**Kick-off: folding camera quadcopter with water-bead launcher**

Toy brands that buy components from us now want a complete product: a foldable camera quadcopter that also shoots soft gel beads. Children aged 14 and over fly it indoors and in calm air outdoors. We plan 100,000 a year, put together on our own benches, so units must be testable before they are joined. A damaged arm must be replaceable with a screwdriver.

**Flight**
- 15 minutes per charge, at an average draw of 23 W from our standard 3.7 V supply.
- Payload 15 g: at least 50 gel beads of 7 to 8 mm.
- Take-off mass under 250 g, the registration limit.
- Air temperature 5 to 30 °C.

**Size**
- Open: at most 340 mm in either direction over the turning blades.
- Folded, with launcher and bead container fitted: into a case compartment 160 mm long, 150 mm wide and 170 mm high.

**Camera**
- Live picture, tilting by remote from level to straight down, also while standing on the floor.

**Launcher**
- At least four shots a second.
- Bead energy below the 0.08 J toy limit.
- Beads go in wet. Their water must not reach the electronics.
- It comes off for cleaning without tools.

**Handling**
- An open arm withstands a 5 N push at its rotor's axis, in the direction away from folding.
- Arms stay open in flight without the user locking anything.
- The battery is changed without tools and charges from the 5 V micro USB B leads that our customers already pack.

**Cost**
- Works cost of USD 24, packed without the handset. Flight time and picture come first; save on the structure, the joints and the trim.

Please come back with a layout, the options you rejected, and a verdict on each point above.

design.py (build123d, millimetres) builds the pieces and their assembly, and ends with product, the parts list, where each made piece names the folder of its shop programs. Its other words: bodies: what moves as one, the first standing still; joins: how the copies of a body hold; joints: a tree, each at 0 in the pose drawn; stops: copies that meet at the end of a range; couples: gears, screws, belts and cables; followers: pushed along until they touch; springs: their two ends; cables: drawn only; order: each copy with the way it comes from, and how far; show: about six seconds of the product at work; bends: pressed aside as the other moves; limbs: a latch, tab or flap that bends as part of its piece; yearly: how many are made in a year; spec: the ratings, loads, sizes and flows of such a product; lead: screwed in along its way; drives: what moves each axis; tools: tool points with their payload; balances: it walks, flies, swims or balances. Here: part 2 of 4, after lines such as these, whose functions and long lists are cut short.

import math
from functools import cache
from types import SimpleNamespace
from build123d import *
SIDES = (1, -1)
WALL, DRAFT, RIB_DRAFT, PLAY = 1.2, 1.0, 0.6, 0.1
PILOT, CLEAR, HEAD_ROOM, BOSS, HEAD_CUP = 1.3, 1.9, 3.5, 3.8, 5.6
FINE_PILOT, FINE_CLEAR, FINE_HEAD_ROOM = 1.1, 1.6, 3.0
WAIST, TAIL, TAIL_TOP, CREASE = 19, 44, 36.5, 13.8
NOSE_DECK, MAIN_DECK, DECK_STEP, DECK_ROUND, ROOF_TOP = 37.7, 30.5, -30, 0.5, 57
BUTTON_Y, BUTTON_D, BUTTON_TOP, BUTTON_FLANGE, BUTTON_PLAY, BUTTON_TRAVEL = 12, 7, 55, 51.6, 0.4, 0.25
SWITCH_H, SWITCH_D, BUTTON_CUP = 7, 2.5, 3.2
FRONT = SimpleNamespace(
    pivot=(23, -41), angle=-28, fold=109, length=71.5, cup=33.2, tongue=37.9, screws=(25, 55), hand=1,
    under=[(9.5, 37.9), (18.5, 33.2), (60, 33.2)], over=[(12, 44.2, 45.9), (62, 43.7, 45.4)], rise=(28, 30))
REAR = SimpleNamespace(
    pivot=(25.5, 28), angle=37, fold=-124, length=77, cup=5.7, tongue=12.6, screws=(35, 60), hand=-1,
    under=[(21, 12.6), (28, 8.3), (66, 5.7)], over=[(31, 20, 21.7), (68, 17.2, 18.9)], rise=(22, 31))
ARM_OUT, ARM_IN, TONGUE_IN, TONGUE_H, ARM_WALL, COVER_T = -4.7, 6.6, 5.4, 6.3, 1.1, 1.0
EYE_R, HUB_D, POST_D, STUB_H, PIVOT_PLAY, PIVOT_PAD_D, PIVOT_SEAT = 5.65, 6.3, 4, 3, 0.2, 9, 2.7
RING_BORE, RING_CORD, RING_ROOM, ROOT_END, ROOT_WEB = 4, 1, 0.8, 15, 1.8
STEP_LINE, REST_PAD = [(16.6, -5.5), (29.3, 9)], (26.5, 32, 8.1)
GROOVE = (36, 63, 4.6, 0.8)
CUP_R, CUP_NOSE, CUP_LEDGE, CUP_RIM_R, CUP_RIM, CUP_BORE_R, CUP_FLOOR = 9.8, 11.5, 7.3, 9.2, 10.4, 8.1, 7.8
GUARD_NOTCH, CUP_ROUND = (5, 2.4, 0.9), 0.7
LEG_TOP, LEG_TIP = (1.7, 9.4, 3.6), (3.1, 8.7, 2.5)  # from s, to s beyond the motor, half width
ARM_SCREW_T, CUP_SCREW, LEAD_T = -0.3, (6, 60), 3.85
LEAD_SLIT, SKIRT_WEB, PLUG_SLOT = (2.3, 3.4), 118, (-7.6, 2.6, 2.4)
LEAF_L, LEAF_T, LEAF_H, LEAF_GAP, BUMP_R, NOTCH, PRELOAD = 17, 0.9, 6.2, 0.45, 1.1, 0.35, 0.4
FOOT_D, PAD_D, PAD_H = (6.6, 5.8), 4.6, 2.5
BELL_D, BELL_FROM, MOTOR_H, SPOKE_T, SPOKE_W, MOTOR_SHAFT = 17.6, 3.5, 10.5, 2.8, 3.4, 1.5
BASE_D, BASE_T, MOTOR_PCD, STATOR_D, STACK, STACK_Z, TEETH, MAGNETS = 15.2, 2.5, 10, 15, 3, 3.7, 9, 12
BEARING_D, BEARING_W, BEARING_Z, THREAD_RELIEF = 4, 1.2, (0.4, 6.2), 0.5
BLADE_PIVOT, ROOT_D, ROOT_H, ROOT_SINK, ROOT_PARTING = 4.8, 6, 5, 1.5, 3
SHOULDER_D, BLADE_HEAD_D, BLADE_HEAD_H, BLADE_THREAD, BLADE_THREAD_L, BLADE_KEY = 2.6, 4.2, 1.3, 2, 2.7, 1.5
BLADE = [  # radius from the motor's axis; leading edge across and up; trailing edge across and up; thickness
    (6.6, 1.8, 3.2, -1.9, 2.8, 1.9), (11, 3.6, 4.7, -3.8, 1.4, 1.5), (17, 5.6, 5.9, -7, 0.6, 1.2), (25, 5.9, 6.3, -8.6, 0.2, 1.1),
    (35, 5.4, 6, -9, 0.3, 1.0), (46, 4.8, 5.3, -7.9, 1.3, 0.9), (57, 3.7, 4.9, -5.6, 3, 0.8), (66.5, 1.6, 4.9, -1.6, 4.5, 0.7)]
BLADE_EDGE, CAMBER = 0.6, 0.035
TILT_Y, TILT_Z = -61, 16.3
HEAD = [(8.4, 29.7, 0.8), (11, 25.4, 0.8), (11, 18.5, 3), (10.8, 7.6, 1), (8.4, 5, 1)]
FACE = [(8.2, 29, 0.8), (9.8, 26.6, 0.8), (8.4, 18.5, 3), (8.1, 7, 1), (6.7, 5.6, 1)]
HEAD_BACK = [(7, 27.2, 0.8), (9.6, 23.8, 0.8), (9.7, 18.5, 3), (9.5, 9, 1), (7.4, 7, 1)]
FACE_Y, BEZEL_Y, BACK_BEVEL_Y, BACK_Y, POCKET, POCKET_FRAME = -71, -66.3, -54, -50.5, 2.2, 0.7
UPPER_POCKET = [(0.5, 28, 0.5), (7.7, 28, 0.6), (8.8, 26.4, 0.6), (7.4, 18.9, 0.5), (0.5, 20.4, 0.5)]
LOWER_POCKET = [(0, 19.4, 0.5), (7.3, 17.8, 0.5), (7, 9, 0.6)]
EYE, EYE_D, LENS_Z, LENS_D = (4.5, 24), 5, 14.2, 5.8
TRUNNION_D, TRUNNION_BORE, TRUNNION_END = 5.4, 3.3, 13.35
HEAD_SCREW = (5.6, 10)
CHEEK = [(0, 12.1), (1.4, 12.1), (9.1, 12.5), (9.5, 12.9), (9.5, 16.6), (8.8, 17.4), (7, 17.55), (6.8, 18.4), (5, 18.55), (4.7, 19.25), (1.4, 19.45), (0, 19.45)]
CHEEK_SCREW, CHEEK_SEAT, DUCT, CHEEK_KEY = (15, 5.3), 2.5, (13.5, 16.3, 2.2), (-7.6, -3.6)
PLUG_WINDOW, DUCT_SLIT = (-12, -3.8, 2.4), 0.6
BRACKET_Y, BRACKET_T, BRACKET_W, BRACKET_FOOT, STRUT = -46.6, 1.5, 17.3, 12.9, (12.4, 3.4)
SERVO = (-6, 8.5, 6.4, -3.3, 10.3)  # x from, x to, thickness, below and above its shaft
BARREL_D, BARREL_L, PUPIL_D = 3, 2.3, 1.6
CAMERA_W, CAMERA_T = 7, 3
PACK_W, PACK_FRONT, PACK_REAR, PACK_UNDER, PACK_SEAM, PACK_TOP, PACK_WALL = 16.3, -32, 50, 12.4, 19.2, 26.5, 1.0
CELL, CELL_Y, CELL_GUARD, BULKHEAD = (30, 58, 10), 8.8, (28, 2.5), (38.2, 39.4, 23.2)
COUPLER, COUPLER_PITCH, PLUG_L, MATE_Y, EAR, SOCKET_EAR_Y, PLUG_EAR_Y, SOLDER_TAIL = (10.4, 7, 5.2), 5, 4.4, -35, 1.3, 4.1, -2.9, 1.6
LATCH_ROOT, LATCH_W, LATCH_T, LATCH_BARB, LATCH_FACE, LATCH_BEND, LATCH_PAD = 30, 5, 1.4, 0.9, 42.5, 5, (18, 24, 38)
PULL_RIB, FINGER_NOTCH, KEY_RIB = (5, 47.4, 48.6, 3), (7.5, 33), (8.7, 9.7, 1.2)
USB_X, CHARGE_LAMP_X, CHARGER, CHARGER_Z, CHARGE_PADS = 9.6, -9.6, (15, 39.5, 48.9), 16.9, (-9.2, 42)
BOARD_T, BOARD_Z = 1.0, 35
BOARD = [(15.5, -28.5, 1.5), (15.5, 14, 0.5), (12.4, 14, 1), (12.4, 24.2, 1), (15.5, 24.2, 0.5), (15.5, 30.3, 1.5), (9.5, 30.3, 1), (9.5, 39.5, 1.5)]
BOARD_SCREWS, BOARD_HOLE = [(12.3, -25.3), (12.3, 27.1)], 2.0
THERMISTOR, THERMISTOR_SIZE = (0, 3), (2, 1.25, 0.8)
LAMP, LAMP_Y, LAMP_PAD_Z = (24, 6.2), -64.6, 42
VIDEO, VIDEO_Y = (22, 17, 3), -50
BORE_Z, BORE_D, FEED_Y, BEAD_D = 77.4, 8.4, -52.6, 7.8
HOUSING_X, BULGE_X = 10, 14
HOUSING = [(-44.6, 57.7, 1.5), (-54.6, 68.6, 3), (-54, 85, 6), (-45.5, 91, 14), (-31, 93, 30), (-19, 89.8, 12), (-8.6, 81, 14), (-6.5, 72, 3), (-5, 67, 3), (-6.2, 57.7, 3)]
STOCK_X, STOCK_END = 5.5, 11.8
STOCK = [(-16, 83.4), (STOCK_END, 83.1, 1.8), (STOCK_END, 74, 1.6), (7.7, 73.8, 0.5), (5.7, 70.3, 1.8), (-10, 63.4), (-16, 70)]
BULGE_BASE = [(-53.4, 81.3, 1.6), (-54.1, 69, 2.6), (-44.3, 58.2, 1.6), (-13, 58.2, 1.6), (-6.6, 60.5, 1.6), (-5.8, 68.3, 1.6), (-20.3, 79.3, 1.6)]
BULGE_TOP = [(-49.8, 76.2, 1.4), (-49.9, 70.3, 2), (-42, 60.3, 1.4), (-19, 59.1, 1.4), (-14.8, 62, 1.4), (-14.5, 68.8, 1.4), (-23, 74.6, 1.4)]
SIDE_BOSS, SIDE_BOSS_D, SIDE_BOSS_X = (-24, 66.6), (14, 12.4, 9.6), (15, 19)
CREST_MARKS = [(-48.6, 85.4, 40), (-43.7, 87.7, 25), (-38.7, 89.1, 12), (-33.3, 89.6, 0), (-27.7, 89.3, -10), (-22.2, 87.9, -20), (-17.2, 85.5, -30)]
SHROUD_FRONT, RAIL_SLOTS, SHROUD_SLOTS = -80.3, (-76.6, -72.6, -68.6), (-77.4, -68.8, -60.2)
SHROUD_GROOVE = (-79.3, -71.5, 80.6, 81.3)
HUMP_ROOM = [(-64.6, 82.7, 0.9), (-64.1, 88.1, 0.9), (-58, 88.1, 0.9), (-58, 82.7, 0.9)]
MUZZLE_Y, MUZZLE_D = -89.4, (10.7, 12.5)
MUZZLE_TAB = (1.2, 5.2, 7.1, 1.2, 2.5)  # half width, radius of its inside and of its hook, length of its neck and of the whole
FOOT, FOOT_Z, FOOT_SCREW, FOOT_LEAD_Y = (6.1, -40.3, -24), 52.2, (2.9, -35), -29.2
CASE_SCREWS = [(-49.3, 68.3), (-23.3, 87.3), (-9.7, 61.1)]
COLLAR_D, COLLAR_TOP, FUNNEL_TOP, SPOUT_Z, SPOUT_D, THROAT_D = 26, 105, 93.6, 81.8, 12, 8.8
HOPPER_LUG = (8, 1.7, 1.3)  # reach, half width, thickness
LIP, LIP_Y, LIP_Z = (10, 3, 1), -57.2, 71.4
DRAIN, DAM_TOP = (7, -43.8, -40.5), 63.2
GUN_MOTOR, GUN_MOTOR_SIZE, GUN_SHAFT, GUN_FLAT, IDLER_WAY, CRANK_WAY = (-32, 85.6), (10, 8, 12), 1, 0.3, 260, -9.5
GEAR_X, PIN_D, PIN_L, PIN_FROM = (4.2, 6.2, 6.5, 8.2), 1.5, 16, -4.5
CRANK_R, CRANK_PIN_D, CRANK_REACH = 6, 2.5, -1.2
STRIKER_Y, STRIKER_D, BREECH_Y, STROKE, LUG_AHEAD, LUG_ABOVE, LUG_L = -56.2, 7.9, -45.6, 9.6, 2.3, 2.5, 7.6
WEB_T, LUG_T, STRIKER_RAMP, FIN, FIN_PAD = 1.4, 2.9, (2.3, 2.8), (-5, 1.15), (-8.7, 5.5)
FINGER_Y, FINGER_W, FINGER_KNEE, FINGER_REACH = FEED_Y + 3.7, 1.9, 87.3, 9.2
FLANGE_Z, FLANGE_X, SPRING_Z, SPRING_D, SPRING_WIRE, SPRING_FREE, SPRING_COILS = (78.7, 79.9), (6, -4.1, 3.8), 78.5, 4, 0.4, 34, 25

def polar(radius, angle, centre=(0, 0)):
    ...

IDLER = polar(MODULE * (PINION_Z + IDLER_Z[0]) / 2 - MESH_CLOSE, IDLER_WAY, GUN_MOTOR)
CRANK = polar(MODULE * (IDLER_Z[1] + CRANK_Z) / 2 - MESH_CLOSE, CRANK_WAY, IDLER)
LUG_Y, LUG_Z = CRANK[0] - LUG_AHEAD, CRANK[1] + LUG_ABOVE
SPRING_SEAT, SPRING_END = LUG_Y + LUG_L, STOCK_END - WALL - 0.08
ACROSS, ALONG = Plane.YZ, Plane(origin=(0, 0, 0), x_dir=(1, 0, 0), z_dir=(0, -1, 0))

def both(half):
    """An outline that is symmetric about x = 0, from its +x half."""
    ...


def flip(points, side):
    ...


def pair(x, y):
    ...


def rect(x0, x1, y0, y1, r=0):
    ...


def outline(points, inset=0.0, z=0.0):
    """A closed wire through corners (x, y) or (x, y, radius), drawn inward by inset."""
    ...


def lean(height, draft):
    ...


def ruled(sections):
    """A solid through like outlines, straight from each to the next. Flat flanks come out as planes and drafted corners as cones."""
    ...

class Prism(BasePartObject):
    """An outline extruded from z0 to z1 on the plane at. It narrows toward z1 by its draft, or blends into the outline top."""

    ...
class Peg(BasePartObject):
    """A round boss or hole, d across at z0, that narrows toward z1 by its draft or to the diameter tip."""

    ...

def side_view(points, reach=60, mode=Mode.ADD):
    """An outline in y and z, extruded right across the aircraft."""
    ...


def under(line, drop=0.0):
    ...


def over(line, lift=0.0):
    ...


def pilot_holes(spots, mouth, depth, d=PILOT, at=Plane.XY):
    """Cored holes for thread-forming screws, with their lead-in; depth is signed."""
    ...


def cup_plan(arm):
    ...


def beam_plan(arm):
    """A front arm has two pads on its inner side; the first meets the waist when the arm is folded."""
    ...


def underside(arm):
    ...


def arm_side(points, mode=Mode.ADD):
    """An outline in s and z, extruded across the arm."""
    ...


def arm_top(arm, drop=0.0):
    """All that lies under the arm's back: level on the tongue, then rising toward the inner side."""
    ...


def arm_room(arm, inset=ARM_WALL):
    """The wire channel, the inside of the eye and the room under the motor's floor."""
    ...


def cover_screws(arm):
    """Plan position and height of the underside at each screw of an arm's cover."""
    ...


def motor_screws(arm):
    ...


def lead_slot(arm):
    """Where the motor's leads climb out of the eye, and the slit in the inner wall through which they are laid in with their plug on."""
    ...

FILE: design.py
def arm_root(arm):
    """Hub, webs and spine that carry the stop's force round the pivot."""
    flat, hub_end, over_cover = arm.tongue + TONGUE_H, arm.tongue - PIVOT_PLAY + RING_ROOM, arm.tongue + COVER_T + 0.2
    channel, top = LEAD_T - 1.45, arm.cup + 18
    with BuildPart() as part:
        Peg(HUB_D, flat, hub_end)
        with PolarLocations(0, 4, start_angle=-180, angular_range=135, endpoint=True):
            Prism(rect(POST_D / 2, EYE_R + 2, -0.6, 0.6), hub_end + 0.3, top, -RIB_DRAFT)
        with PolarLocations(0, 1, start_angle=SKIRT_WEB):  # holds the skirt's free end beside the slit
            Prism(rect(POST_D / 2, EYE_R + 2, -0.6, 0.6), hub_end + 0.3, top, -RIB_DRAFT)
        for t0, t1 in ((ARM_OUT - 1, ARM_OUT + ROOT_WEB + 0.5), (channel - ROOT_WEB, channel)):
            Prism(rect(1.5, EYE_R + 2.2, t0, t1), hub_end + 0.2, top, -RIB_DRAFT)
            Prism(rect(1.5, ROOT_END, t0, t1), over_cover, top, -RIB_DRAFT, 0.02)
        for s in (EYE_R + 1.4, ROOT_END - 3.6):
            Prism(rect(s - 0.7, s + 0.7, ARM_OUT, channel - 0.5), over_cover + 0.1, top, -RIB_DRAFT)
        Prism(rect(-EYE_R, ROOT_END - 0.2, -EYE_R, channel - 0.2), flat - ROOT_WEB, top, -RIB_DRAFT)
        Prism([(ROOT_END - 1, channel - 1.4), (arm.screws[0] - 0.5, ARM_SCREW_T - 0.5), (arm.screws[0] - 0.5, ARM_SCREW_T + 0.5), (ROOT_END - 1, channel - 0.4)], over_cover + 0.8, top, -RIB_DRAFT)
    return part.part


def arm_shape(arm):
    flat, floor, motor, hub_end = arm.tongue + TONGUE_H, arm.cup + CUP_FLOOR, (arm.length, 0), arm.tongue - PIVOT_PLAY + RING_ROOM
    with BuildPart() as inside:
        for s, t, z in cover_screws(arm):
            Peg(BOSS - 0.3, z + 2.5, arm.cup + 18, (s, t), -RIB_DRAFT)
        add(arm_root(arm))
        add(arm_room(arm, 0.5), mode=Mode.INTERSECT)
    with BuildPart() as part:
        Prism(beam_plan(arm), arm.cup, arm.cup + 18, DRAFT)
        Peg(2 * EYE_R, arm.tongue - 0.5, flat + 3)
        add(arm_top(arm), mode=Mode.INTERSECT)
        if arm is FRONT:
            Prism([(-10, -10), (STEP_LINE[0][0], -10), *STEP_LINE, (-10, STEP_LINE[1][1])], flat, flat + 4, -20, mode=Mode.SUBTRACT)
        else:
            add(arm_groove(arm), mode=Mode.SUBTRACT)
        Peg(2 * (CUP_RIM_R + 0.3), arm.cup + CUP_RIM, 60, motor, -DRAFT, mode=Mode.SUBTRACT)
        with BuildPart() as cup:
            Prism(cup_plan(arm), arm.cup, arm.cup + CUP_LEDGE, DRAFT)
            fillet(cup.faces().sort_by(Axis.Z)[-1].edges(), CUP_ROUND)
        Peg(2 * CUP_RIM_R, arm.cup + CUP_LEDGE - 0.5, arm.cup + CUP_RIM, motor, DRAFT)
        Peg(2 * CUP_BORE_R, floor, 60, motor, -DRAFT, mode=Mode.SUBTRACT)
        Prism(rect(arm.length + CUP_NOSE - GUARD_NOTCH[2], arm.length + 20, -GUARD_NOTCH[0] / 2, GUARD_NOTCH[0] / 2), arm.cup + CUP_LEDGE - GUARD_NOTCH[1], 60, -DRAFT, mode=Mode.SUBTRACT)
        add(arm_room(arm), mode=Mode.SUBTRACT)
        add(inside.part)
        arm_side(under(underside(arm)), Mode.SUBTRACT)
        # pivot bore, the two notches of the detent, the way for the leads, and a slot in the motor's floor that passes its JST XH plug
        Peg(POST_D + PIVOT_PLAY, flat + 1, arm.tongue - 1, draft=-RIB_DRAFT, mode=Mode.SUBTRACT)
        Peg(POST_D + PIVOT_PLAY + 0.6, hub_end, hub_end + 0.3, tip=POST_D + PIVOT_PLAY, mode=Mode.SUBTRACT)
        for turned in (0, arm.fold):
            notch = polar(EYE_R - NOTCH + BUMP_R, arm.hand * (180 - arm.angle - turned))
            Peg(2 * BUMP_R, arm.tongue - 0.5, flat + 1, notch, -RIB_DRAFT, mode=Mode.SUBTRACT)
            Peg(2 * BUMP_R + 0.6, arm.tongue - 0.1, arm.tongue + 0.6, notch, tip=2 * BUMP_R - 0.1, mode=Mode.SUBTRACT)
        add(lead_slot(arm), mode=Mode.SUBTRACT)
        Prism(rect(arm.length + PLUG_SLOT[0], arm.length + PLUG_SLOT[1], -PLUG_SLOT[2], PLUG_SLOT[2], 0.6), floor - 2.5, floor + 1, mode=Mode.SUBTRACT)
        with Locations(motor_screws(arm)):
            Peg(1.8, floor - 2.5, floor + 1, draft=0, mode=Mode.SUBTRACT)
        for s, t, z in cover_screws(arm):
            pilot_holes([(s, t)], z + 2.5, 4.5)
    return part.part


def arm_groove(arm, grow=0.0):
    """The long flute in the inner edge of a rear arm's back."""
    with BuildPart() as part:
        Prism(rect(*GROOVE[:2], GROOVE[2], 9, 0.8), arm.cup, 30, inset=-grow)
        add(arm_top(arm, GROOVE[3] + grow), mode=Mode.SUBTRACT)
    return part.part


def leg(arm, inset=0.0):
    top, tip = (rect(arm.length + a, arm.length + b, -w, w, w - 0.6) for a, b, w in (LEG_TOP, LEG_TIP))
    return Prism(top, arm.cup + 0.5 + inset, 0.7 + inset, inset=inset, top=tip, mode=Mode.PRIVATE)


def leg_skirt(arm, gap):
    """A wall that stands up into the motor's cup and carries a knock on the leg."""
    top, nose = arm.cup + CUP_LEDGE - ARM_WALL - PLAY, arm.length + CUP_NOSE - GUARD_NOTCH[2] - gap
    with BuildPart() as part:
        Prism(cup_plan(arm), arm.cup + 0.5, top, DRAFT, gap + 0.05)
        Prism(cup_plan(arm), arm.cup, top + 1, -RIB_DRAFT, gap + 1.3, mode=Mode.SUBTRACT)
        Prism(rect(arm.length - CUP_R, arm.length - 4, -1.5, ARM_IN - 1.4), arm.cup, top + 1, -RIB_DRAFT, mode=Mode.SUBTRACT)
        Prism(rect(nose - 1, nose + 3, -GUARD_NOTCH[0] / 2 - gap, GUARD_NOTCH[0] / 2 + gap), top - GUARD_NOTCH[1] - PLAY, top + 1, -RIB_DRAFT, mode=Mode.SUBTRACT)
        for way in (CUP_SCREW[1], -CUP_SCREW[1]):  # room for the arm's screw bosses
            Prism([polar(v, way + 90, polar(u, way, (arm.length, 0))) for u, v, _ in rect(3, CUP_NOSE, -2.2, 2.2)], arm.cup + 2.2, top + 1, -RIB_DRAFT, mode=Mode.SUBTRACT)
    return part.part


def cover_shape(arm):
    """Closes the arm's channel and the motor's cup from below; on a front arm it carries the leg."""
    gap, line = ARM_WALL + 0.2, underside(arm)
    with BuildPart() as part:
        Prism(beam_plan(arm), arm.cup - 1, arm.cup + 18, DRAFT, gap)
        Prism(rect(-5, EYE_R + 2.5, -9, 9), 0, 60, mode=Mode.SUBTRACT)
        Prism(cup_plan(arm), arm.cup - 1, arm.cup + 4, DRAFT, gap)
        arm_side(line + [(s, z + COVER_T) for s, z in reversed(line)], Mode.INTERSECT)
        with BuildPart():
            for s, t, z in cover_screws(arm):
                Peg(HEAD_CUP - 0.2, z - 1, z + 2.5, (s, t))
            arm_side(over(line, 0.5), Mode.INTERSECT)
        if arm is FRONT:
            add([leg(arm), leg_skirt(arm, gap)])
            Prism(rect(arm.length + LEG_TIP[0], arm.length + LEG_TIP[1], -LEG_TIP[2], LEG_TIP[2], LEG_TIP[2] - 0.6), 0.7, 0, 40)
            add(leg(arm, 1.1), mode=Mode.SUBTRACT)
        else:  # the folded aircraft rests on this pad instead of its camera
            Peg(PAD_D, arm.cup + 0.5, arm.cup - PAD_H, (arm.length, 0), 5)
            Peg(PAD_D - 2, arm.cup + COVER_T + 0.1, arm.cup - PAD_H + COVER_T, (arm.length, 0), 5, mode=Mode.SUBTRACT)
        for s, t, z in cover_screws(arm):
            Peg(HEAD_ROOM - 0.1, z + 1.5, z - 1, (s, t), -RIB_DRAFT, mode=Mode.SUBTRACT)
            Peg(CLEAR, z, z + 3, (s, t), 0, mode=Mode.SUBTRACT)
    return part.part


arm_shape_of = cache(lambda name: arm_shape(ARMS[name]))
cover_shape_of = cache(lambda name: cover_shape(ARMS[name]))
ARMS = {"front": FRONT, "rear": REAR}


def handed(shape, hand):
    with BuildPart() as part:
        add(shape)
        if hand < 0:
            mirror(about=Plane.XZ, mode=Mode.REPLACE)
    return part.part


def make_front_left_arm():
    return handed(arm_shape_of("front"), FRONT.hand)


def make_front_right_arm():
    return handed(arm_shape_of("front"), -FRONT.hand)


def make_rear_left_arm():
    return handed(arm_shape_of("rear"), REAR.hand)


def make_rear_right_arm():
    return handed(arm_shape_of("rear"), -REAR.hand)


def make_front_left_leg():
    return handed(cover_shape_of("front"), FRONT.hand)


def make_front_right_leg():
    return handed(cover_shape_of("front"), -FRONT.hand)


def make_rear_left_cover():
    return handed(cover_shape_of("rear"), REAR.hand)


def make_rear_right_cover():
    return handed(cover_shape_of("rear"), -REAR.hand)


def blade_section(row, reach=0.0):
    """A cambered section of the blade. With reach: all that lies under its middle line, out to that far on each side."""
    radius, lead_y, lead_z, trail_y, trail_z, thick = row
    x, middle_y = radius - BLADE_PIVOT, (lead_y + trail_y) / 2
    middle_z, edge = (lead_z + trail_z) / 2 + CAMBER * (lead_y - trail_y), max(BLADE_EDGE, thick - 0.6) / 2
    arc = lambda way: [Vector(x, lead_y, lead_z + way * edge), Vector(x, middle_y, middle_z + way * thick / 2), Vector(x, trail_y, trail_z + way * edge)]
    if reach:
        lead, _, trail = arc(0)
        rim = [trail, Vector(x, -reach, trail_z), Vector(x, -reach, -reach), Vector(x, reach, -reach), Vector(x, reach, lead_z), lead]
        return Wire([Edge.make_three_point_arc(*arc(0)), *(Edge.make_line(a, b) for a, b in zip(rim, rim[1:]))])
    upper, lower = arc(1), arc(-1)[::-1]
    return Wire([Edge.make_spline(upper), Edge.make_line(upper[-1], lower[0]), Edge.make_spline(lower), Edge.make_line(lower[-1], upper[0])])


@cache
def blade_shape():
    with BuildPart() as part:
        loft([Face(blade_section(row)) for row in BLADE])
        Peg(ROOT_D, ROOT_PARTING, ROOT_H)
        Peg(ROOT_D, ROOT_PARTING, 0)
        Peg(BLADE_HEAD_D + 0.2, ROOT_H - ROOT_SINK, ROOT_H + 1, draft=-RIB_DRAFT, mode=Mode.SUBTRACT)
        Peg(SHOULDER_D + 0.2, -1, ROOT_H, draft=0, mode=Mode.SUBTRACT)
    return part.part


def make_blade_a():
    """Turns anticlockwise, seen from above."""
    return handed(blade_shape(), 1)


def make_blade_b():
    """Turns clockwise, seen from above."""
    return handed(blade_shape(), -1)


SHOULDER_L = ROOT_H - ROOT_SINK + 0.15


def make_blade_screw():
    """M2 shoulder screw: the shoulder bottoms on the bell and leaves the blade free."""
    with BuildPart() as part:
        Peg(BLADE_THREAD, 0, -BLADE_THREAD_L, draft=0)
        Peg(SHOULDER_D, 0, SHOULDER_L, draft=0)
        Peg(BLADE_HEAD_D, SHOULDER_L, SHOULDER_L + BLADE_HEAD_H, draft=0)
        chamfer(part.edges().sort_by(Axis.Z)[-1], 0.2)
        with BuildSketch(Plane.XY.offset(SHOULDER_L + BLADE_HEAD_H)):
            RegularPolygon(BLADE_KEY / 2, 6, major_radius=False, rotation=30)
        extrude(amount=-1, mode=Mode.SUBTRACT)
    return part.part


def make_motor_base():
    """Base with its bearing tube."""
    with BuildPart() as part:
        Peg(BASE_D, 0, BASE_T, draft=0)
        Peg(BEARING_D + 1, 0, BEARING_Z[1] + BEARING_W, draft=0)
        Peg(BEARING_D, -1, MOTOR_H, draft=0, mode=Mode.SUBTRACT)
        with PolarLocations(MOTOR_PCD / 2, 3):
            Peg(1.6, -1, BASE_T + 1, draft=0, mode=Mode.SUBTRACT)
        with PolarLocations(5.4, 3, start_angle=60):
            Prism(rect(-1.8, 1.2, -1.8, 1.8, 0.9), -1, BASE_T + 1, mode=Mode.SUBTRACT)
    return part.part


def make_motor_stator():
    """Nine laminated teeth with their coils."""
    with BuildPart() as part:
        with BuildSketch(Plane.XY.offset(STACK_Z)):
            Circle(STATOR_D / 2)
            Circle(STATOR_D / 2 - 0.7, mode=Mode.SUBTRACT)
            with PolarLocations(STATOR_D / 2, TEETH, start_angle=180 / TEETH):
                Rectangle(3, 1, mode=Mode.SUBTRACT)
            Circle(3.6)
            Circle(BEARING_D / 2 + 0.5, mode=Mode.SUBTRACT)
        extrude(amount=STACK)
        with PolarLocations(0, TEETH):
            Prism([(3.4, -1), (6.9, -1.7), (6.9, 1.7), (3.4, 1)], STACK_Z - 0.8, STACK_Z + STACK + 0.8)
    return part.part


def make_motor_bearing():
    """Ball bearing 681X, 1.5 x 4 x 1.2."""
    with BuildPart() as part:
        Peg(BEARING_D, 0, BEARING_W, draft=0)
        Peg(MOTOR_SHAFT + 0.03, -1, 2, draft=0, mode=Mode.SUBTRACT)
    return part.part


def make_motor_bell():
    """Bell with four spokes, twelve magnets, the shaft and its clip."""
    spokes_from = MOTOR_H - 1.2
    with BuildPart() as part:
        Peg(BELL_D, BELL_FROM, MOTOR_H, draft=0)
        fillet(part.edges().sort_by(Axis.Z)[-1], 0.5)
        Peg(BELL_D - 0.8, 0, spokes_from, draft=0, mode=Mode.SUBTRACT)
        with BuildSketch(Plane.XY.offset(MOTOR_H)) as windows:
            Circle(BELL_D / 2 - 1.2)
            Rectangle(BELL_D, SPOKE_W, mode=Mode.SUBTRACT)
            Rectangle(SPOKE_W - 1.6, BELL_D, mode=Mode.SUBTRACT)
            Circle(2.8, mode=Mode.SUBTRACT)
            fillet(windows.vertices(), 0.6)
        extrude(amount=-SPOKE_T, mode=Mode.SUBTRACT)
        with PolarLocations(0, MAGNETS):
            Prism(rect(STATOR_D / 2 + 0.15, BELL_D / 2 - 0.3, -1.6, 1.6), STACK_Z - 0.1, STACK_Z + STACK + 0.4)
        Peg(3, BEARING_Z[1] + BEARING_W + 0.05, MOTOR_H - 0.5, draft=0)
        Peg(MOTOR_SHAFT, -0.5, MOTOR_H - 0.5, draft=0)
        Peg(2.8, BEARING_Z[0] - 0.35, BEARING_Z[0] - 0.05, draft=0)
        with Locations(pair(BLADE_PIVOT, 0)):
            Peg(SPOKE_W, MOTOR_H, MOTOR_H - SPOKE_T, draft=0)
            Peg(BLADE_THREAD + 0.1, MOTOR_H + 1, MOTOR_H - THREAD_RELIEF, draft=0, mode=Mode.SUBTRACT)
            Peg(BLADE_THREAD, MOTOR_H + 1, MOTOR_H - 3, draft=0, mode=Mode.SUBTRACT)
    return part.part


# ---------------------------------------------------------------- camera
def head_half(front, inset=0.0):
    """One half of the camera head as a solid, or its room with an inset."""
    way, waist_y, end, end_y = (-1, BEZEL_Y, FACE, FACE_Y + (POCKET + WALL) * bool(inset)) if front else (1, BACK_BEVEL_Y, HEAD_BACK, BACK_Y - inset)
    narrow = lean(waist_y - TILT_Y, DRAFT)
    rings = [outline(both(HEAD), inset, -TILT_Y + way * bool(inset)), outline(both(HEAD), inset + narrow, -waist_y)]
    rings.append(outline(both(HEAD), inset + 0.9, -end_y) if front and inset else outline(both(end), inset * 0.8, -end_y))
    return ruled([ring.moved(ALONG.location) for ring in rings])


def head_bore():
    return Peg(TRUNNION_BORE, -20, 20, (TILT_Y, TILT_Z), 0, at=ACROSS, mode=Mode.SUBTRACT)


def servo_cradle(front):
    """Ribs that close round the tilt servo."""
    x0, x1, thick, below, above = SERVO
    way = -1 if front else 1
    with BuildPart() as part:
        for x, half in ((x0 - 0.2, 0.95), (x1 - 3.8, 0.6)):
            Prism(rect(x - half, x + half, TILT_Z + 3.4, 30), -TILT_Y, -TILT_Y - way * 11, -RIB_DRAFT, at=ALONG)
        Prism(rect(x1 - 4.4, x1 - 3.2, TILT_Z + below - 2.3, TILT_Z + below + 2), -TILT_Y, -TILT_Y - way * 11, -RIB_DRAFT, at=ALONG)
        Prism(rect(-11, x0 + 0.2, TILT_Z + 4, TILT_Z + 5.2), -TILT_Y, -TILT_Y - way * 11, -RIB_DRAFT, at=ALONG)
        Prism(rect(x1 - 0.2, 11, TILT_Z + 4, TILT_Z + 5.2), -TILT_Y, -TILT_Y - way * 11, -RIB_DRAFT, at=ALONG)
        with Locations(pair(HEAD_SCREW[0], 0)):
            Peg(3.2 if front else FINE_HEAD_ROOM + 1.8, -TILT_Y, -TILT_Y - way * 11, (0, HEAD_SCREW[1]), -RIB_DRAFT, at=ALONG)
        add(head_half(front, 0.6), mode=Mode.INTERSECT)
        Prism(rect(x0, x1, TILT_Z + below, TILT_Z + above), -TILT_Y - thick / 2 - 0.05, -TILT_Y + thick / 2 + 0.05, inset=-0.05, at=ALONG, mode=Mode.SUBTRACT)
    return part.part


def head_shell(front):
    with BuildPart() as part:
        add(head_half(front))
        with BuildPart():
            for side in SIDES:
                Peg(TRUNNION_D, side * (HEAD[1][0] - 0.6), side * TRUNNION_END, (TILT_Y, TILT_Z), 0, at=ACROSS)
            split(bisect_by=ALONG.offset(-TILT_Y), keep=Keep.TOP if front else Keep.BOTTOM)
        add(head_half(front, WALL), mode=Mode.SUBTRACT)
        add(servo_cradle(front))
        head_bore()
    return part.part


def make_camera_face():
    """Front of the head: two dummy eyes above; below, the camera's barrel stands out through a boss, with nothing ahead of its lens."""
    floor, back = -FACE_Y - POCKET, -FACE_Y - POCKET - WALL
    with BuildPart() as part:
        add(head_shell(True))
        for plan in (UPPER_POCKET, flip(UPPER_POCKET, -1), both(LOWER_POCKET)):
            Prism(plan, 0.05 - FACE_Y, floor + POCKET / 2, 12, at=ALONG, mode=Mode.SUBTRACT)
            Prism(plan, floor + POCKET / 2 + 0.05, floor, 6, POCKET_FRAME, at=ALONG, mode=Mode.SUBTRACT)
        for side in SIDES:
            centre = side * EYE[0], EYE[1]
            with BuildPart():
                Peg(EYE_D, floor - 0.2, floor + 1, centre, 3, at=ALONG)
                for k in range(6):
                    Peg(0.9, floor + 0.5, floor + 2, polar(EYE_D / 2 - 0.1, 60 * k + 30, centre), 0, at=ALONG, mode=Mode.SUBTRACT)
                Peg(2.6, floor + 0.9, floor + 1.5, centre, 5, at=ALONG)
                Peg(1.1, floor + 2, floor + 0.8, centre, 0, at=ALONG, mode=Mode.SUBTRACT)
        Peg(LENS_D, floor - 0.2, floor + 0.7, (0, LENS_Z), 3, at=ALONG)
        Peg(BARREL_D + 0.1, back - 1, floor + 2, (0, LENS_Z), 0, at=ALONG, mode=Mode.SUBTRACT)
        Peg(BARREL_D + 0.7, back, back + 0.3, (0, LENS_Z), tip=BARREL_D + 0.05, at=ALONG, mode=Mode.SUBTRACT)
        pilot_holes(pair(*HEAD_SCREW), -TILT_Y, 5, FINE_PILOT, ALONG)
    return part.part


def make_camera_case():
    with BuildPart() as part:
        add(head_shell(False))
        for side in SIDES:
            centre = side * HEAD_SCREW[0], HEAD_SCREW[1]
            Peg(FINE_HEAD_ROOM - 0.1, -TILT_Y - 1.5, -BACK_Y - 1, centre, -RIB_DRAFT, at=ALONG, mode=Mode.SUBTRACT)
            Peg(FINE_CLEAR, -TILT_Y - 2, -TILT_Y + 1, centre, 0, at=ALONG, mode=Mode.SUBTRACT)
    return part.part


def cheek(side, front):
    """Half of a stepped round cheek, before the seat of its trunnion is cut."""
    with BuildPart() as part:
        with BuildSketch(Plane.XY.offset(TILT_Z)):
            Polygon(*[(side * x, TILT_Y + r) for r, x in CHEEK][::side], align=None)
        revolve(axis=Axis((0, TILT_Y, TILT_Z), (1, 0, 0)), revolution_arc=360)
        split(bisect_by=ALONG.offset(-TILT_Y), keep=Keep.TOP if front else Keep.BOTTOM)
    return part.part


def cheek_hollow(side, reach):
    """The trunnion's seat and the duct behind it, out to reach along y."""
    with BuildPart() as part:
        Prism(flip(rect(DUCT[0], DUCT[1], TILT_Z - DUCT[2], TILT_Z + DUCT[2], 0.4), side), -TILT_Y + math.copysign(0.5, reach), -TILT_Y - reach, RIB_DRAFT, at=ALONG)
        Peg(TRUNNION_D + 0.2, side * 10, side * (DUCT[0] + 0.2), (TILT_Y, TILT_Z), 0, at=ACROSS)
    return part.part


def bracket_way():
    """The plugs of servo and camera go through a window in the plate, and their leads are laid sideways through a slit into the right duct."""
    x0, x1, half = PLUG_WINDOW
    with BuildPart() as part:
        Prism(rect(x0, x1, TILT_Z - half, TILT_Z + half, 0.5), -BRACKET_Y - BRACKET_T - 1, 0.5 - TILT_Y, at=ALONG)
        Prism(rect(-DUCT[0] - 0.6, x0 + 1, TILT_Z - DUCT_SLIT, TILT_Z + DUCT_SLIT), -BRACKET_Y - BRACKET_T - 1, 0.5 - TILT_Y, -RIB_DRAFT, at=ALONG)
    return part.part


def cheek_key(side):
    return flip(rect(DUCT[0] + 0.2, DUCT[1], TILT_Z + CHEEK_KEY[0], TILT_Z + CHEEK_KEY[1], 0.5), side)


def make_camera_bracket():
    """A plate that slides into the front of the body, with two hollow struts and the rear halves of the cheeks."""
    with BuildPart() as part:
        plate = rect(-BRACKET_W, BRACKET_W, BRACKET_Y + 0.05, BRACKET_Y + BRACKET_T - 0.05)
        for z in (NOSE_DECK - WALL - 0.05, BRACKET_FOOT):
            Prism(plate, TILT_Z, z, RIB_DRAFT)
        for side in SIDES:
            add(cheek(side, False))
            for way in SIDES:
                Prism(flip(rect(STRUT[0] + 0.15, BRACKET_W - 0.05, TILT_Y + 5, BRACKET_Y + 0.6), side), TILT_Z, TILT_Z + way * (STRUT[1] - 0.1), DRAFT)
        for side in SIDES:
            add(cheek_hollow(side, 18), mode=Mode.SUBTRACT)
            Prism(cheek_key(side), -TILT_Y + 0.5, -TILT_Y - 3, RIB_DRAFT, at=ALONG, mode=Mode.SUBTRACT)
        add(bracket_way(), mode=Mode.SUBTRACT)
        pilot_holes(pair(CHEEK_SCREW[0], TILT_Z + CHEEK_SCREW[1]), -TILT_Y, -5.6, FINE_PILOT, ALONG)
    return part.part


def cheek_cap(side):
    centre = side * CHEEK_SCREW[0], TILT_Z + CHEEK_SCREW[1]
    with BuildPart() as part:
        add(cheek(side, True))
        add(cheek_hollow(side, -7.8), mode=Mode.SUBTRACT)
        Prism(cheek_key(side), -TILT_Y + 0.3, -TILT_Y - 1.6, 3, 0.1, at=ALONG)
        Peg(FINE_HEAD_ROOM - 0.1, -TILT_Y + CHEEK_SEAT, -TILT_Y + 11, centre, -RIB_DRAFT, at=ALONG, mode=Mode.SUBTRACT)
        Peg(FINE_CLEAR, -TILT_Y - 1, -TILT_Y + 4, centre, 0, at=ALONG, mode=Mode.SUBTRACT)
    return part.part


def make_left_cheek():
    return cheek_cap(1)


def make_right_cheek():
    return cheek_cap(-1)


def make_servo_case():
    """Micro servo of 1.7 g."""
    x0, x1, thick, below, above = SERVO
    with BuildPart() as part:
        Prism(rect(-thick / 2, thick / 2, below, above, 0.5), x0, x1, at=ACROSS)
        Peg(3.05, x1 - 3, x1 + 1, draft=0, at=ACROSS, mode=Mode.SUBTRACT)
    return part.part


def make_servo_output():
    """Output shaft with its horn, which lies in the left strut's duct.."""
    with BuildPart() as part:
        Peg(3, SERVO[1] - 2.9, DUCT[0] + 1, draft=0, at=ACROSS)
        half = DUCT[2] - 0.08
        Prism([(-half, -half, 1.8), (6.5, 0.05 - half, 0.5), (6.5, half - 0.05, 0.5), (-half, half, 1.8)], DUCT[0] + 0.6, DUCT[0] + 2, at=ACROSS)
    return part.part


def make_camera_module():
    """Looks along -z from the tip of its barrel. Its body is."""
    with BuildPart() as part:
        Prism(rect(-CAMERA_W / 2, CAMERA_W / 2, -CAMERA_W / 2, CAMERA_W / 2, 0.4), 0, CAMERA_T)
        Peg(BARREL_D, 0, -BARREL_L, draft=0)
        Peg(PUPIL_D, -BARREL_L, 0.2 - BARREL_L, tip=PUPIL_D - 0.7, mode=Mode.SUBTRACT)
    return part.part


PACK_PLAN = rect(-PACK_W, PACK_W, PACK_FRONT, PACK_REAR, 1.6)
CELL_Z, CELL_FRONT = PACK_UNDER + PACK_WALL, CELL_Y - CELL[1] / 2 - CELL_GUARD[1]


def pack_openings():
    """Half of each lies in the tray and half in the lid: power socket, micro USB B socket and charging lamp."""
    with BuildPart() as part:
        Prism(rect(-COUPLER[0] / 2, COUPLER[0] / 2, PACK_FRONT - 1, MATE_Y + COUPLER[1]), PACK_SEAM - COUPLER[2] / 2 - 0.05, PACK_SEAM + COUPLER[2] / 2 + 0.05, inset=-0.05)
        Prism(rect(USB_X - 4.3, USB_X + 4.3, PACK_REAR - 2.6, PACK_REAR + 1), PACK_SEAM - 1.7, PACK_SEAM + 1.8)
        Peg(1.6, -PACK_REAR + 2.6, -PACK_REAR - 1, (CHARGE_LAMP_X, PACK_SEAM), 0, at=ALONG)
    return part.part


def pack_half(end):
    """The power socket's ears lie between the front wall and two ribs, and a wall keeps the cell off its solder tails."""
    way, ear_back = math.copysign(1, end - PACK_SEAM), MATE_Y + SOCKET_EAR_Y + EAR
    with BuildPart() as part:
        Prism(PACK_PLAN, PACK_SEAM, end, DRAFT)
        fillet(part.faces().sort_by(Axis.Z)[-(way > 0)].edges(), 0.6)
        Prism(PACK_PLAN, PACK_SEAM - way * 0.1, end - way * PACK_WALL, DRAFT, PACK_WALL, mode=Mode.SUBTRACT)
        Prism(rect(-7, 7, CELL_FRONT - 1.2, CELL_FRONT - PLAY), end - way * 0.8, PACK_SEAM, RIB_DRAFT)
        for side in SIDES:
            Prism(flip(rect(3.9, COUPLER[0] / 2 + EAR + 1.3, ear_back + 0.03, ear_back + 1.3), side), end - way * 0.8, PACK_SEAM, RIB_DRAFT)
            Prism(flip(rect(COUPLER[0] / 2 + EAR + 0.15, COUPLER[0] / 2 + EAR + 1.25, PACK_FRONT + 0.6, ear_back + 0.6), side), end - way * 0.8, PACK_SEAM, RIB_DRAFT)
            Prism(flip(rect(CHARGER[0] - 1.9, CHARGER[0] - 0.7, CHARGER[1] + (0.3 if way > 0 else -0.5), CHARGER[1] + 2.1), side), end - way * 0.8, CHARGER_Z + (BOARD_T + 0.05) * (way > 0), RIB_DRAFT)
    return part.part

def make_battery_tray():
    """A bulkhead takes the push of the USB plug from the charging board, and keeps the board's edge and its warmth from the cell."""
    with BuildPart() as part:
        add(pack_half(PACK_UNDER))
        Prism(rect(-PULL_RIB[0], *PULL_RIB[:3], 0.4), PACK_UNDER + 0.3, PACK_UNDER - PULL_RIB[3], DRAFT)
        for x in (-12, 0, USB_X):
            Prism(rect(x - 0.55, x + 0.55, CHARGER[2] - 2.5, PACK_REAR - 0.6), PACK_UNDER + 0.8, CHARGER_Z, RIB_DRAFT)
        Prism(rect(0.6 - PACK_W, PACK_W - 0.6, *BULKHEAD[:2]), PACK_UNDER + 0.8, PACK_SEAM, RIB_DRAFT)
        Prism(rect(PACK_WALL + 0.3 - PACK_W, PACK_W - PACK_WALL - 0.3, *BULKHEAD[:2]), PACK_SEAM, BULKHEAD[2], RIB_DRAFT, lean(PACK_SEAM - PACK_UNDER - 0.8, RIB_DRAFT))
        Prism(rect(-LATCH_W - 0.85, USB_X - 4.35, PACK_REAR - PACK_WALL, PACK_REAR), PACK_SEAM, PACK_TOP - LATCH_T - 1.9, RIB_DRAFT)  # ends the latch's travel
        for side in SIDES:  # tongues that locate the lid for welding
            Prism(flip(rect(PACK_W - PACK_WALL - 1.2, PACK_W - PACK_WALL - 0.1, PACK_FRONT + 2.6, PACK_FRONT + 5.4), side), PACK_SEAM - 1, PACK_SEAM + 1.5)
            Prism(flip(rect(PACK_W - PACK_WALL - 1.25, PACK_W - 0.6, PACK_FRONT + 2.5, PACK_FRONT + 5.5), side), PACK_SEAM, PACK_UNDER + 0.8, -RIB_DRAFT)
        add(pack_openings(), mode=Mode.SUBTRACT)
    return part.part


def make_battery_lid():
    """Its springy tongue grows out of a thick pad, catches behind the tail wall, and is pressed down by the thumb. With the rib on one side, the pack enters the bay only the right way up."""
    low, ceiling, (pad_from, pad_full, pad_to), (key_from, key_to, key_h) = PACK_TOP - LATCH_T, PACK_TOP - PACK_WALL, LATCH_PAD, KEY_RIB
    with BuildPart() as part:
        add(pack_half(PACK_TOP))
        side_view([(pad_from - 1.5, ceiling + 0.2), (pad_full, low), (pad_to, low), (pad_to + 0.8, ceiling + 0.2)], PACK_W - 0.6)
        Prism(rect(key_from, key_to, PACK_FRONT + 0.8, TAIL + 2, 0.4), PACK_TOP - 0.2, PACK_TOP + key_h, RIB_DRAFT)
        Prism(rect(-LATCH_W - 1, LATCH_W + 1, LATCH_ROOT, PACK_REAR + 1, 0.45), PACK_TOP + 0.5, PACK_SEAM - 0.5, -RIB_DRAFT, mode=Mode.SUBTRACT)
        side_view([(LATCH_ROOT - 1, low), (PACK_REAR, low), (PACK_REAR, PACK_TOP + 0.6), (PACK_REAR - 1.2, PACK_TOP + 0.6), (PACK_REAR - 1.8, PACK_TOP),
                   (LATCH_FACE, PACK_TOP), (LATCH_FACE, PACK_TOP + LATCH_BARB), (LATCH_FACE - 0.6, PACK_TOP + LATCH_BARB), (LATCH_FACE - 3, PACK_TOP), (LATCH_ROOT - 1, PACK_TOP)], LATCH_W)
        add(pack_openings(), mode=Mode.SUBTRACT)
    return part.part


def make_cell():
    """Lithium polymer pouch cell 103058, with its protection board folded on the front end."""
    with BuildPart() as part:
        Prism(rect(-CELL[0] / 2, CELL[0] / 2, 0, CELL[2], 2), -CELL[1] / 2, CELL[1] / 2, at=ALONG)
        Prism(rect(-CELL_GUARD[0] / 2, CELL_GUARD[0] / 2, 1, CELL[2], 1), CELL[1] / 2, CELL[1] / 2 + CELL_GUARD[1], at=ALONG)
    return part.part


def coupler_fittings(ear_y, back):
    """Two ears that fix one half of the battery connector in its seat, and the solder tails that stand out of its back."""
    w, _, h = COUPLER
    Prism(rect(-w / 2 - EAR, w / 2 + EAR, ear_y, ear_y + EAR), -h / 2, h / 2)
    for centre in pair(COUPLER_PITCH / 2, 0):
        Peg(1.8, -back, -back - math.copysign(SOLDER_TAIL, back), centre, 0, at=ALONG)


def make_power_socket():
    """Two-pole socket; its mouth lies on y = 0."""
    w, length, h = COUPLER
    with BuildPart() as part:
        Prism(rect(-w / 2, w / 2, -h / 2, h / 2, 0.4), 0, -length, at=ALONG)
        coupler_fittings(SOCKET_EAR_Y, length)
        for side in SIDES:
            Peg(2.05, 1, -5.5, (side * COUPLER_PITCH / 2, 0), 0, at=ALONG, mode=Mode.SUBTRACT)
            Peg(2.9, 0, -0.5, (side * COUPLER_PITCH / 2, 0), tip=2, at=ALONG, mode=Mode.SUBTRACT)
    return part.part


def make_power_plug():
    w, _, h = COUPLER
    with BuildPart() as part:
        Prism(rect(-w / 2, w / 2, -h / 2, h / 2, 0.4), 0, PLUG_L, at=ALONG)
        coupler_fittings(PLUG_EAR_Y, -PLUG_L)
        for side in SIDES:
            Peg(2, 0, -4.5, (side * COUPLER_PITCH / 2, 0), 0, at=ALONG)
            Peg(2, -4.5, -5, (side * COUPLER_PITCH / 2, 0), tip=1.2, at=ALONG)
    return part.part


def make_main_board():
    with BuildPart() as part:
        Prism(both(BOARD), 0, BOARD_T)
        with Locations([p for spot in BOARD_SCREWS for p in pair(*spot)]):
            Peg(BOARD_HOLE, -1, 2, draft=0, mode=Mode.SUBTRACT)
    return part.part


def make_lamp_board():
    with BuildPart() as part:
        Prism(rect(-LAMP[0] / 2, LAMP[0] / 2, -LAMP[1] / 2, LAMP[1] / 2), 0, BOARD_T)
    return part.part


def make_charging_board():
    with BuildPart() as part:
        Prism(rect(-CHARGER[0], CHARGER[0], *CHARGER[1:], 0.8), 0, BOARD_T)
    return part.part


def make_video_module():
    with BuildPart() as part:
        Prism(rect(-VIDEO[0] / 2, VIDEO[0] / 2, -VIDEO[1] / 2, VIDEO[1] / 2, 1), 0, 0.8)
        Prism(rect(-VIDEO[0] / 2 + 1, VIDEO[0] / 2 - 1, -VIDEO[1] / 2 + 1, VIDEO[1] / 2 - 5, 0.5), 0.8, VIDEO[2])
        with Locations([(x, VIDEO[1] / 2 - 2) for x in (-7.5, 0, 7.5)]):
            Prism(rect(-2.8, 2.8, -2, 2), 0.8, VIDEO[2])
    return part.part


def make_power_switch():
    """Tact switch 4.5 x 4.5 x 7."""
    with BuildPart() as part:
        Prism(rect(-2.25, 2.25, -2.25, 2.25, 0.3), 0, 3)
        Peg(SWITCH_D + 0.05, 2.2 - BUTTON_TRAVEL, 4, draft=0, mode=Mode.SUBTRACT)
    return part.part


def make_board_thermistor():
    """Thermistor 0805 that feels the main board's warmth."""
    length, width, high = THERMISTOR_SIZE
    with BuildPart() as part:
        Prism(rect(-length / 2, length / 2, -width / 2, width / 2), 0, high)
    return part.part


def make_switch_plunger():
    with BuildPart() as part:
        Peg(SWITCH_D, 2.2, SWITCH_H, draft=0)
    return part.part


XH, PH = (2.5, 4.9, 5.75, 7, 9.8), (2, 3.9, 4.5, 6, 8)  # JST XH and PH: pitch, length beyond the poles, width, height, height with the plug


def connector(poles, series):
    """A keyed board socket with its plug seated."""
    pitch, extra, width, high, mated = series
    half = (pitch * (poles - 1) + extra) / 2
    with BuildPart() as part:
        Prism(rect(-half, half, -width / 2, width / 2), 0, high)
        Prism(rect(0.2 - half, half - 0.2, 0.7 - width / 2, width / 2 - 0.7), high, mated)
        Prism(rect(-0.5, 0.5, -width / 2, 0), high, mated - 0.6)
    return part.part


def make_motor_connector():
    return connector(3, XH)


def make_two_way_connector():
    return connector(2, PH)


def make_three_way_connector():
    return connector(3, PH)


def make_four_way_connector():
    return connector(4, PH)


def pan_screw(d, length, head_d, head_h, tip):
    """Pan head screw with a cross recess; the face that bears lies on z = 0."""
    with BuildPart() as part:
        Peg(head_d, 0, head_h, draft=0)
        fillet(part.edges().sort_by(Axis.Z)[-1], head_h * 0.4)
        Peg(d, 0, tip - length, draft=0)
        Peg(d, tip - length, -length, tip=d - tip)
        with BuildSketch(Plane.XY.offset(head_h)):
            Rectangle(d, d / 4)
            Rectangle(d / 4, d)
        extrude(amount=-head_h / 2, mode=Mode.SUBTRACT)
    return part.part


def make_short_screw():
    return pan_screw(1.7, 5, 3.2, 1.4, 1.2)


def make_shell_screw():
    return pan_screw(1.7, 6, 3.2, 1.4, 1.2)


def make_pivot_screw():
    return pan_screw(1.7, 10, 3.2, 1.4, 1.2)


def make_camera_screw():
    return pan_screw(1.4, 6, 2.7, 1.15, 1)


def make_motor_screw():
    return pan_screw(1.6, 4, 3.2, 1.3, 0.2)


# ---------------------------------------------------------------- bead launcher
def housing(side, inset=0.0):
    """One side of the launcher's housing with its bulge, round boss and foot, or its room with an inset."""
    start, wall = -side * bool(inset), side * (HOUSING_X - inset)
    with BuildPart() as part:
        Prism(HOUSING, start, wall, DRAFT, inset, at=ACROSS)
        Prism(STOCK, start, side * (STOCK_X - inset), DRAFT, inset, at=ACROSS)
        Prism(BULGE_BASE, wall, side * (BULGE_X - inset), inset=inset, top=BULGE_TOP, at=ACROSS)
        if not inset:
            Peg(SIDE_BOSS_D[0], side * (BULGE_X - 0.2), side * SIDE_BOSS_X[0], SIDE_BOSS, 5, at=ACROSS)
        Peg(SIDE_BOSS_D[1] - 2.4 * inset, side * (BULGE_X - inset - 0.1), side * (SIDE_BOSS_X[1] - inset), SIDE_BOSS, tip=SIDE_BOSS_D[2] - 2.4 * inset, at=ACROSS)
        Prism(rect(*FOOT[1:], FOOT_Z - 2 * inset, 61), start, side * (FOOT[0] - inset), RIB_DRAFT, inset, at=ACROSS)
    return part.part


def hopper_lugs(grow=0.0):
    """Two lugs across the spout, drafted from the middle out."""
    reach, half, thick = HOPPER_LUG
    for side in SIDES:
        Prism(rect(FEED_Y + 1.5 - half, FEED_Y + 1.5 + half, SPOUT_Z, SPOUT_Z + thick), 0, side * (reach + grow), RIB_DRAFT, -grow, at=ACROSS)


def finger_way():
    """The room that the stirring finger sweeps behind the throat, seen from the side."""
    back = FINGER_Y + FINGER_W + STROKE + 0.3
    return [(FEED_Y, BORE_Z), (back, BORE_Z), (back, FINGER_KNEE + 0.1), (back + FINGER_KNEE + 0.1 - FUNNEL_TOP, FUNNEL_TOP), (FEED_Y, FUNNEL_TOP)]


def bead_way():
    """Bore, feed throat, the finger's way, the seats of the hopper, the lip and the muzzle's hooks, and the drain ahead of the foot."""
    half, inner, hook, neck, length = MUZZLE_TAB
    pocket = [(-1, inner - 0.08), (length + PLAY, inner - 0.08), (length + PLAY, hook + PLAY), (neck - 0.05, hook + PLAY), (neck - 0.05, MUZZLE_D[1] / 2 + 0.08), (-1, MUZZLE_D[1] / 2 + 0.08)]
    with BuildPart() as part:
        Peg(BORE_D, -BREECH_Y - 0.3, -MUZZLE_Y, (0, BORE_Z), 0, at=ALONG)
        Peg(BORE_D + 0.8, -BREECH_Y - 0.1, 0.35 - BREECH_Y, (0, BORE_Z), tip=BORE_D - 0.1, at=ALONG)
        side_view(finger_way(), WEB_T / 2 + 0.4)
        for way in SIDES:
            side_view([(SHROUD_FRONT + y, BORE_Z + way * r) for y, r in pocket], half + 0.08)
        Peg(BORE_D + 0.1, BORE_Z, SPOUT_Z, (0, FEED_Y), 0)
        with BuildPart():  # under the spout the bore is open to the top
            Peg(SPOUT_D + 2 * PLAY, BORE_Z + 1, SPOUT_Z - PLAY, (0, FEED_Y), 0)
            Prism(rect(-2.7, 2.7, FEED_Y - SPOUT_D, FEED_Y + SPOUT_D), BORE_Z, SPOUT_Z, mode=Mode.INTERSECT)
        Peg(SPOUT_D + 2 * PLAY, SPOUT_Z - PLAY, FUNNEL_TOP, (0, FEED_Y), tip=COLLAR_D + 2 * PLAY)
        hopper_lugs(0.06)
        for side in SIDES:
            Prism(rect(LIP_Y - LIP[2] / 2, LIP_Y + LIP[2] / 2, LIP_Z, LIP_Z + LIP[1]), 0, side * (LIP[0] / 2 + PLAY), RIB_DRAFT, -0.04, at=ACROSS)
            Prism(rect(*DRAIN[1:], HOUSING[0][1] - 0.3, HOUSING[0][1] + 2), 0, side * DRAIN[0], RIB_DRAFT, at=ACROSS)
    return part.part


def hump_room(side):
    with BuildPart() as part:
        Prism(HUMP_ROOM, -side, side * 2.6, 10, at=ACROSS)
    return part.part


def gun_motor_plan(grow=0.0):
    """The motor's can: round, with two flats."""
    width, flats, _ = GUN_MOTOR_SIZE
    with BuildSketch() as plan:
        Circle(width / 2 + grow)
        Rectangle(width + 2, flats + 2 * grow, mode=Mode.INTERSECT)
    return plan.sketch


def launcher_inside(side):
    """Ribs and bosses in one half. The right half carries motor and plunger, and the left half closes over the gears."""
    far, motor_x = side * 20, GUN_MOTOR_SIZE[2] / 2
    rib = lambda y0, y1, z0, z1, tip=0.0: Prism(rect(y0, y1, z0, z1), tip, far, -RIB_DRAFT, at=ACROSS)
    with BuildPart() as part:
        rib(BREECH_Y - 1.4, BREECH_Y, BORE_Z - 5.5, SPOUT_Z + 2.3)
        rib(-56, BREECH_Y - 0.5, BORE_Z - 5.2, BORE_Z - 4.1)
        rib(-56, BREECH_Y - 0.5, BORE_Z - 0.55, BORE_Z + 0.55)
        rib(-56, BREECH_Y - 0.5, SPOUT_Z - 1.1, SPOUT_Z + 2.3)
        rib(FOOT[1], FOOT[1] + 1.1, HOUSING[0][1], DAM_TOP)  # keeps the beads' water out of the foot
        Prism(rect(FOOT_SCREW[1] - 1.8, FOOT_SCREW[1] + 1.8, FOOT_Z + 0.4, FOOT_Z + 6.2), side * 1.1, side * FOOT[0], -RIB_DRAFT, at=ACROSS)
        for way in SIDES:  # three ribs guide the spring, and the middle one ends the plunger's stroke
            rib(SPRING_SEAT + STROKE + 0.5, STOCK_END, SPRING_Z + way * (SPRING_D / 2 + 0.3), SPRING_Z + way * (SPRING_D / 2 + 1.4 + (way > 0)))
        rib(SPRING_SEAT + STROKE + 0.05, STOCK_END, SPRING_Z - 0.3, SPRING_Z + 0.8, side * (SPRING_D / 2 + 0.25))
        rib(*FIN_PAD, LUG_Z, SPRING_Z - SPRING_D / 2 - 1.2, side * (LUG_T / 2 + 0.15))  # the plunger's fin runs between this pad and the other half's
        if side > 0:
            for centre in CASE_SCREWS:
                Peg(BOSS - 0.3, -0.6, far, centre, -RIB_DRAFT, at=ACROSS)
            (toe_y, toe_z), (crest_y, crest_z), (heel_y, heel_z) = CASE_SCREWS  # webs that join them to the wall
            Prism([polar(t, 133, polar(s, 223, (toe_y, toe_z))) for s, t, _ in rect(0, 5, -1.6, 1.6)], 0, far, -RIB_DRAFT, at=ACROSS)
            rib(crest_y - 1.6, crest_y + 1.6, crest_z, 94)
            rib(heel_y - 1.6, -4, 56, heel_z)
            rib(heel_y, -4, 56, heel_z + 1.6)
            for centre in (IDLER, CRANK):
                Peg(BOSS - 0.3, GEAR_X[3] + 0.2, far, centre, -RIB_DRAFT, at=ACROSS)
            rib(CRANK[0] + 2.4, CRANK[0] + 3.5, CRANK[1] - 2.5, CRANK[1] + 2.5, GEAR_X[1] + 0.15)
            with BuildPart():  # a seat on both shoulders of the motor's can takes the tooth force beside the pinion
                for way in SIDES:
                    rib(GUN_MOTOR[0] + way * 3.4, GUN_MOTOR[0] + way * 6.1, GUN_MOTOR[1] - 0.4, 94, 3.3)
                rib(GUN_MOTOR[0] + 5.5, crest_y - 1.3, crest_z - 0.8, 94, 3.4)
                Peg(GUN_MOTOR_SIZE[0] + 0.02, motor_x + 0.05, 3, GUN_MOTOR, 0, at=ACROSS, mode=Mode.SUBTRACT)
                Peg(GUN_MOTOR_SIZE[0] + 0.42, 3.3, 3.8, GUN_MOTOR, tip=GUN_MOTOR_SIZE[0], at=ACROSS, mode=Mode.SUBTRACT)
        else:
            for centre in CASE_SCREWS:
                Peg(HEAD_CUP, 0, far, centre, -RIB_DRAFT, at=ACROSS)
            for y0, y1, lower, upper, top in ((BREECH_Y - 0.5, -36.2, -4.2, -3.2, 2), (-25.4, SPRING_SEAT - 0.3, -1.7, -1.7, 1.3)):  # the plunger's guide
                rib(y0, y1, FLANGE_Z[0] - 1.3, FLANGE_Z[0] - 0.2, lower)
                rib(y0, y1, FLANGE_Z[1] + 0.2, FLANGE_Z[1] + top, upper)
            Peg(BOSS - 0.5, CRANK_REACH - 0.3, far, CRANK, -RIB_DRAFT, at=ACROSS)
            rib(GUN_MOTOR[0] + 5.5, CASE_SCREWS[1][0] - 1.5, CASE_SCREWS[1][1] - 2, CASE_SCREWS[1][1] + 2)
            for way in SIDES:  # these two bear on the motor's upper flat
                rib(GUN_MOTOR[0] + way * 1.4, GUN_MOTOR[0] + way * 2.5, GUN_MOTOR[1] + GUN_MOTOR_SIZE[1] / 2 + 0.08, 94, -1.8)
        add(housing(side, 0.6), mode=Mode.INTERSECT)
        if side < 0:
            Peg(BOSS - 0.2, GEAR_X[0] - 0.35, -BULGE_X + 0.8, IDLER, -RIB_DRAFT, at=ACROSS)
            with BuildPart():
                for way, tip in ((1, 3), (-1, -WEB_T / 2 - 0.5)):  # the front one leaves room for the stirring finger
                    y0, y1 = GUN_MOTOR[0] + way * 3.5, GUN_MOTOR[0] + way * 6.1
                    Prism(rect(y0, y1, GUN_MOTOR[1] - 4.2, GUN_MOTOR[1] + 3.8), tip, -HOUSING_X + 0.6, -RIB_DRAFT, at=ACROSS)
                Peg(GUN_MOTOR_SIZE[0] + 0.05, -motor_x, motor_x, GUN_MOTOR, -RIB_DRAFT, at=ACROSS, mode=Mode.SUBTRACT)
    return part.part


def launcher_marks(side):
    """What is sunk into the outside: marks round the crest, the stock's flute, the shroud's slots and groove, and the flutes of the round boss."""
    with BuildPart() as part:
        for y, z, tilt in CREST_MARKS:
            if side > 0 or math.dist((y, z), CASE_SCREWS[1]) > 3.5:
                corners = [polar(t, tilt, polar(s, tilt + 90, (y, z))) for s, t in ((-1.5, -0.5), (-1.5, 0.5), (1.3, 0.7), (1.3, -0.7))]
                Prism([(*p, 0.4) for p in corners], side * (HOUSING_X - 0.35), side * (HOUSING_X + 1), at=ACROSS)
        Prism(rect(-1, 6.4, 80.2, 82, 0.6), side * (STOCK_X - 0.3), side * (STOCK_X + 1), at=ACROSS)
        for y in SHROUD_SLOTS:
            Prism(rect(y - 2.1, y + 2.1, 77.9, 79, 0.5), side * 5.5, side * 8, at=ACROSS)
        Prism(rect(*SHROUD_GROOVE, 0.3), side * 4.75, side * 8, at=ACROSS)
        for y in RAIL_SLOTS:
            Prism(rect(y - 0.55, y + 0.55, 84.8, 87), -side, side * 4, at=ACROSS)
        for k in range(5):
            Peg(1.5, side * (SIDE_BOSS_X[1] - 0.35), side * 20, polar(3.6, 72 * k + 36, SIDE_BOSS), 0, at=ACROSS)
        for angle in (0, 180):
            Prism([polar(t, angle + 90, polar(s, angle, SIDE_BOSS)) for s, t in ((5.35, -1.7), (8, -2), (8, 2), (5.35, 1.7))], side * (SIDE_BOSS_X[0] + 0.05), side * 20, at=ACROSS)
    return part.part


def launcher_holes(side):
    """Blind seats of the gear pins, and in the right half the sunk screw holes.."""
    with BuildPart() as part:
        for centre in (IDLER, CRANK):
            if side > 0:
                Peg(PIN_D + 0.04, GEAR_X[3], PIN_FROM + PIN_L + 0.2, centre, 0, at=ACROSS)
                Peg(PIN_D + 0.6, GEAR_X[3] + 0.2, GEAR_X[3] + 0.5, centre, tip=PIN_D, at=ACROSS)
            else:
                mouth = GEAR_X[0] - 0.35 if centre is IDLER else CRANK_REACH - 0.3
                Peg(PIN_D + 0.01, PIN_FROM, GEAR_X[0], centre, -RIB_DRAFT, at=ACROSS)
                Peg(PIN_D + 0.6, mouth, mouth - 0.3, centre, tip=PIN_D, at=ACROSS)
        if side < 0:
            for centre in CASE_SCREWS:
                Peg(HEAD_ROOM - 0.1, -1.8, -20, centre, -RIB_DRAFT, at=ACROSS)
                Peg(CLEAR, 1, -3, centre, 0, at=ACROSS)
                Peg(BOSS - 0.15, 1, -0.6, centre, 0, at=ACROSS)
    return part.part


def foot_pilot(side):
    return Peg(PILOT + 0.07, FOOT_Z - 1, FOOT_Z + 5.3, (side * FOOT_SCREW[0], FOOT_SCREW[1]), mode=Mode.PRIVATE)
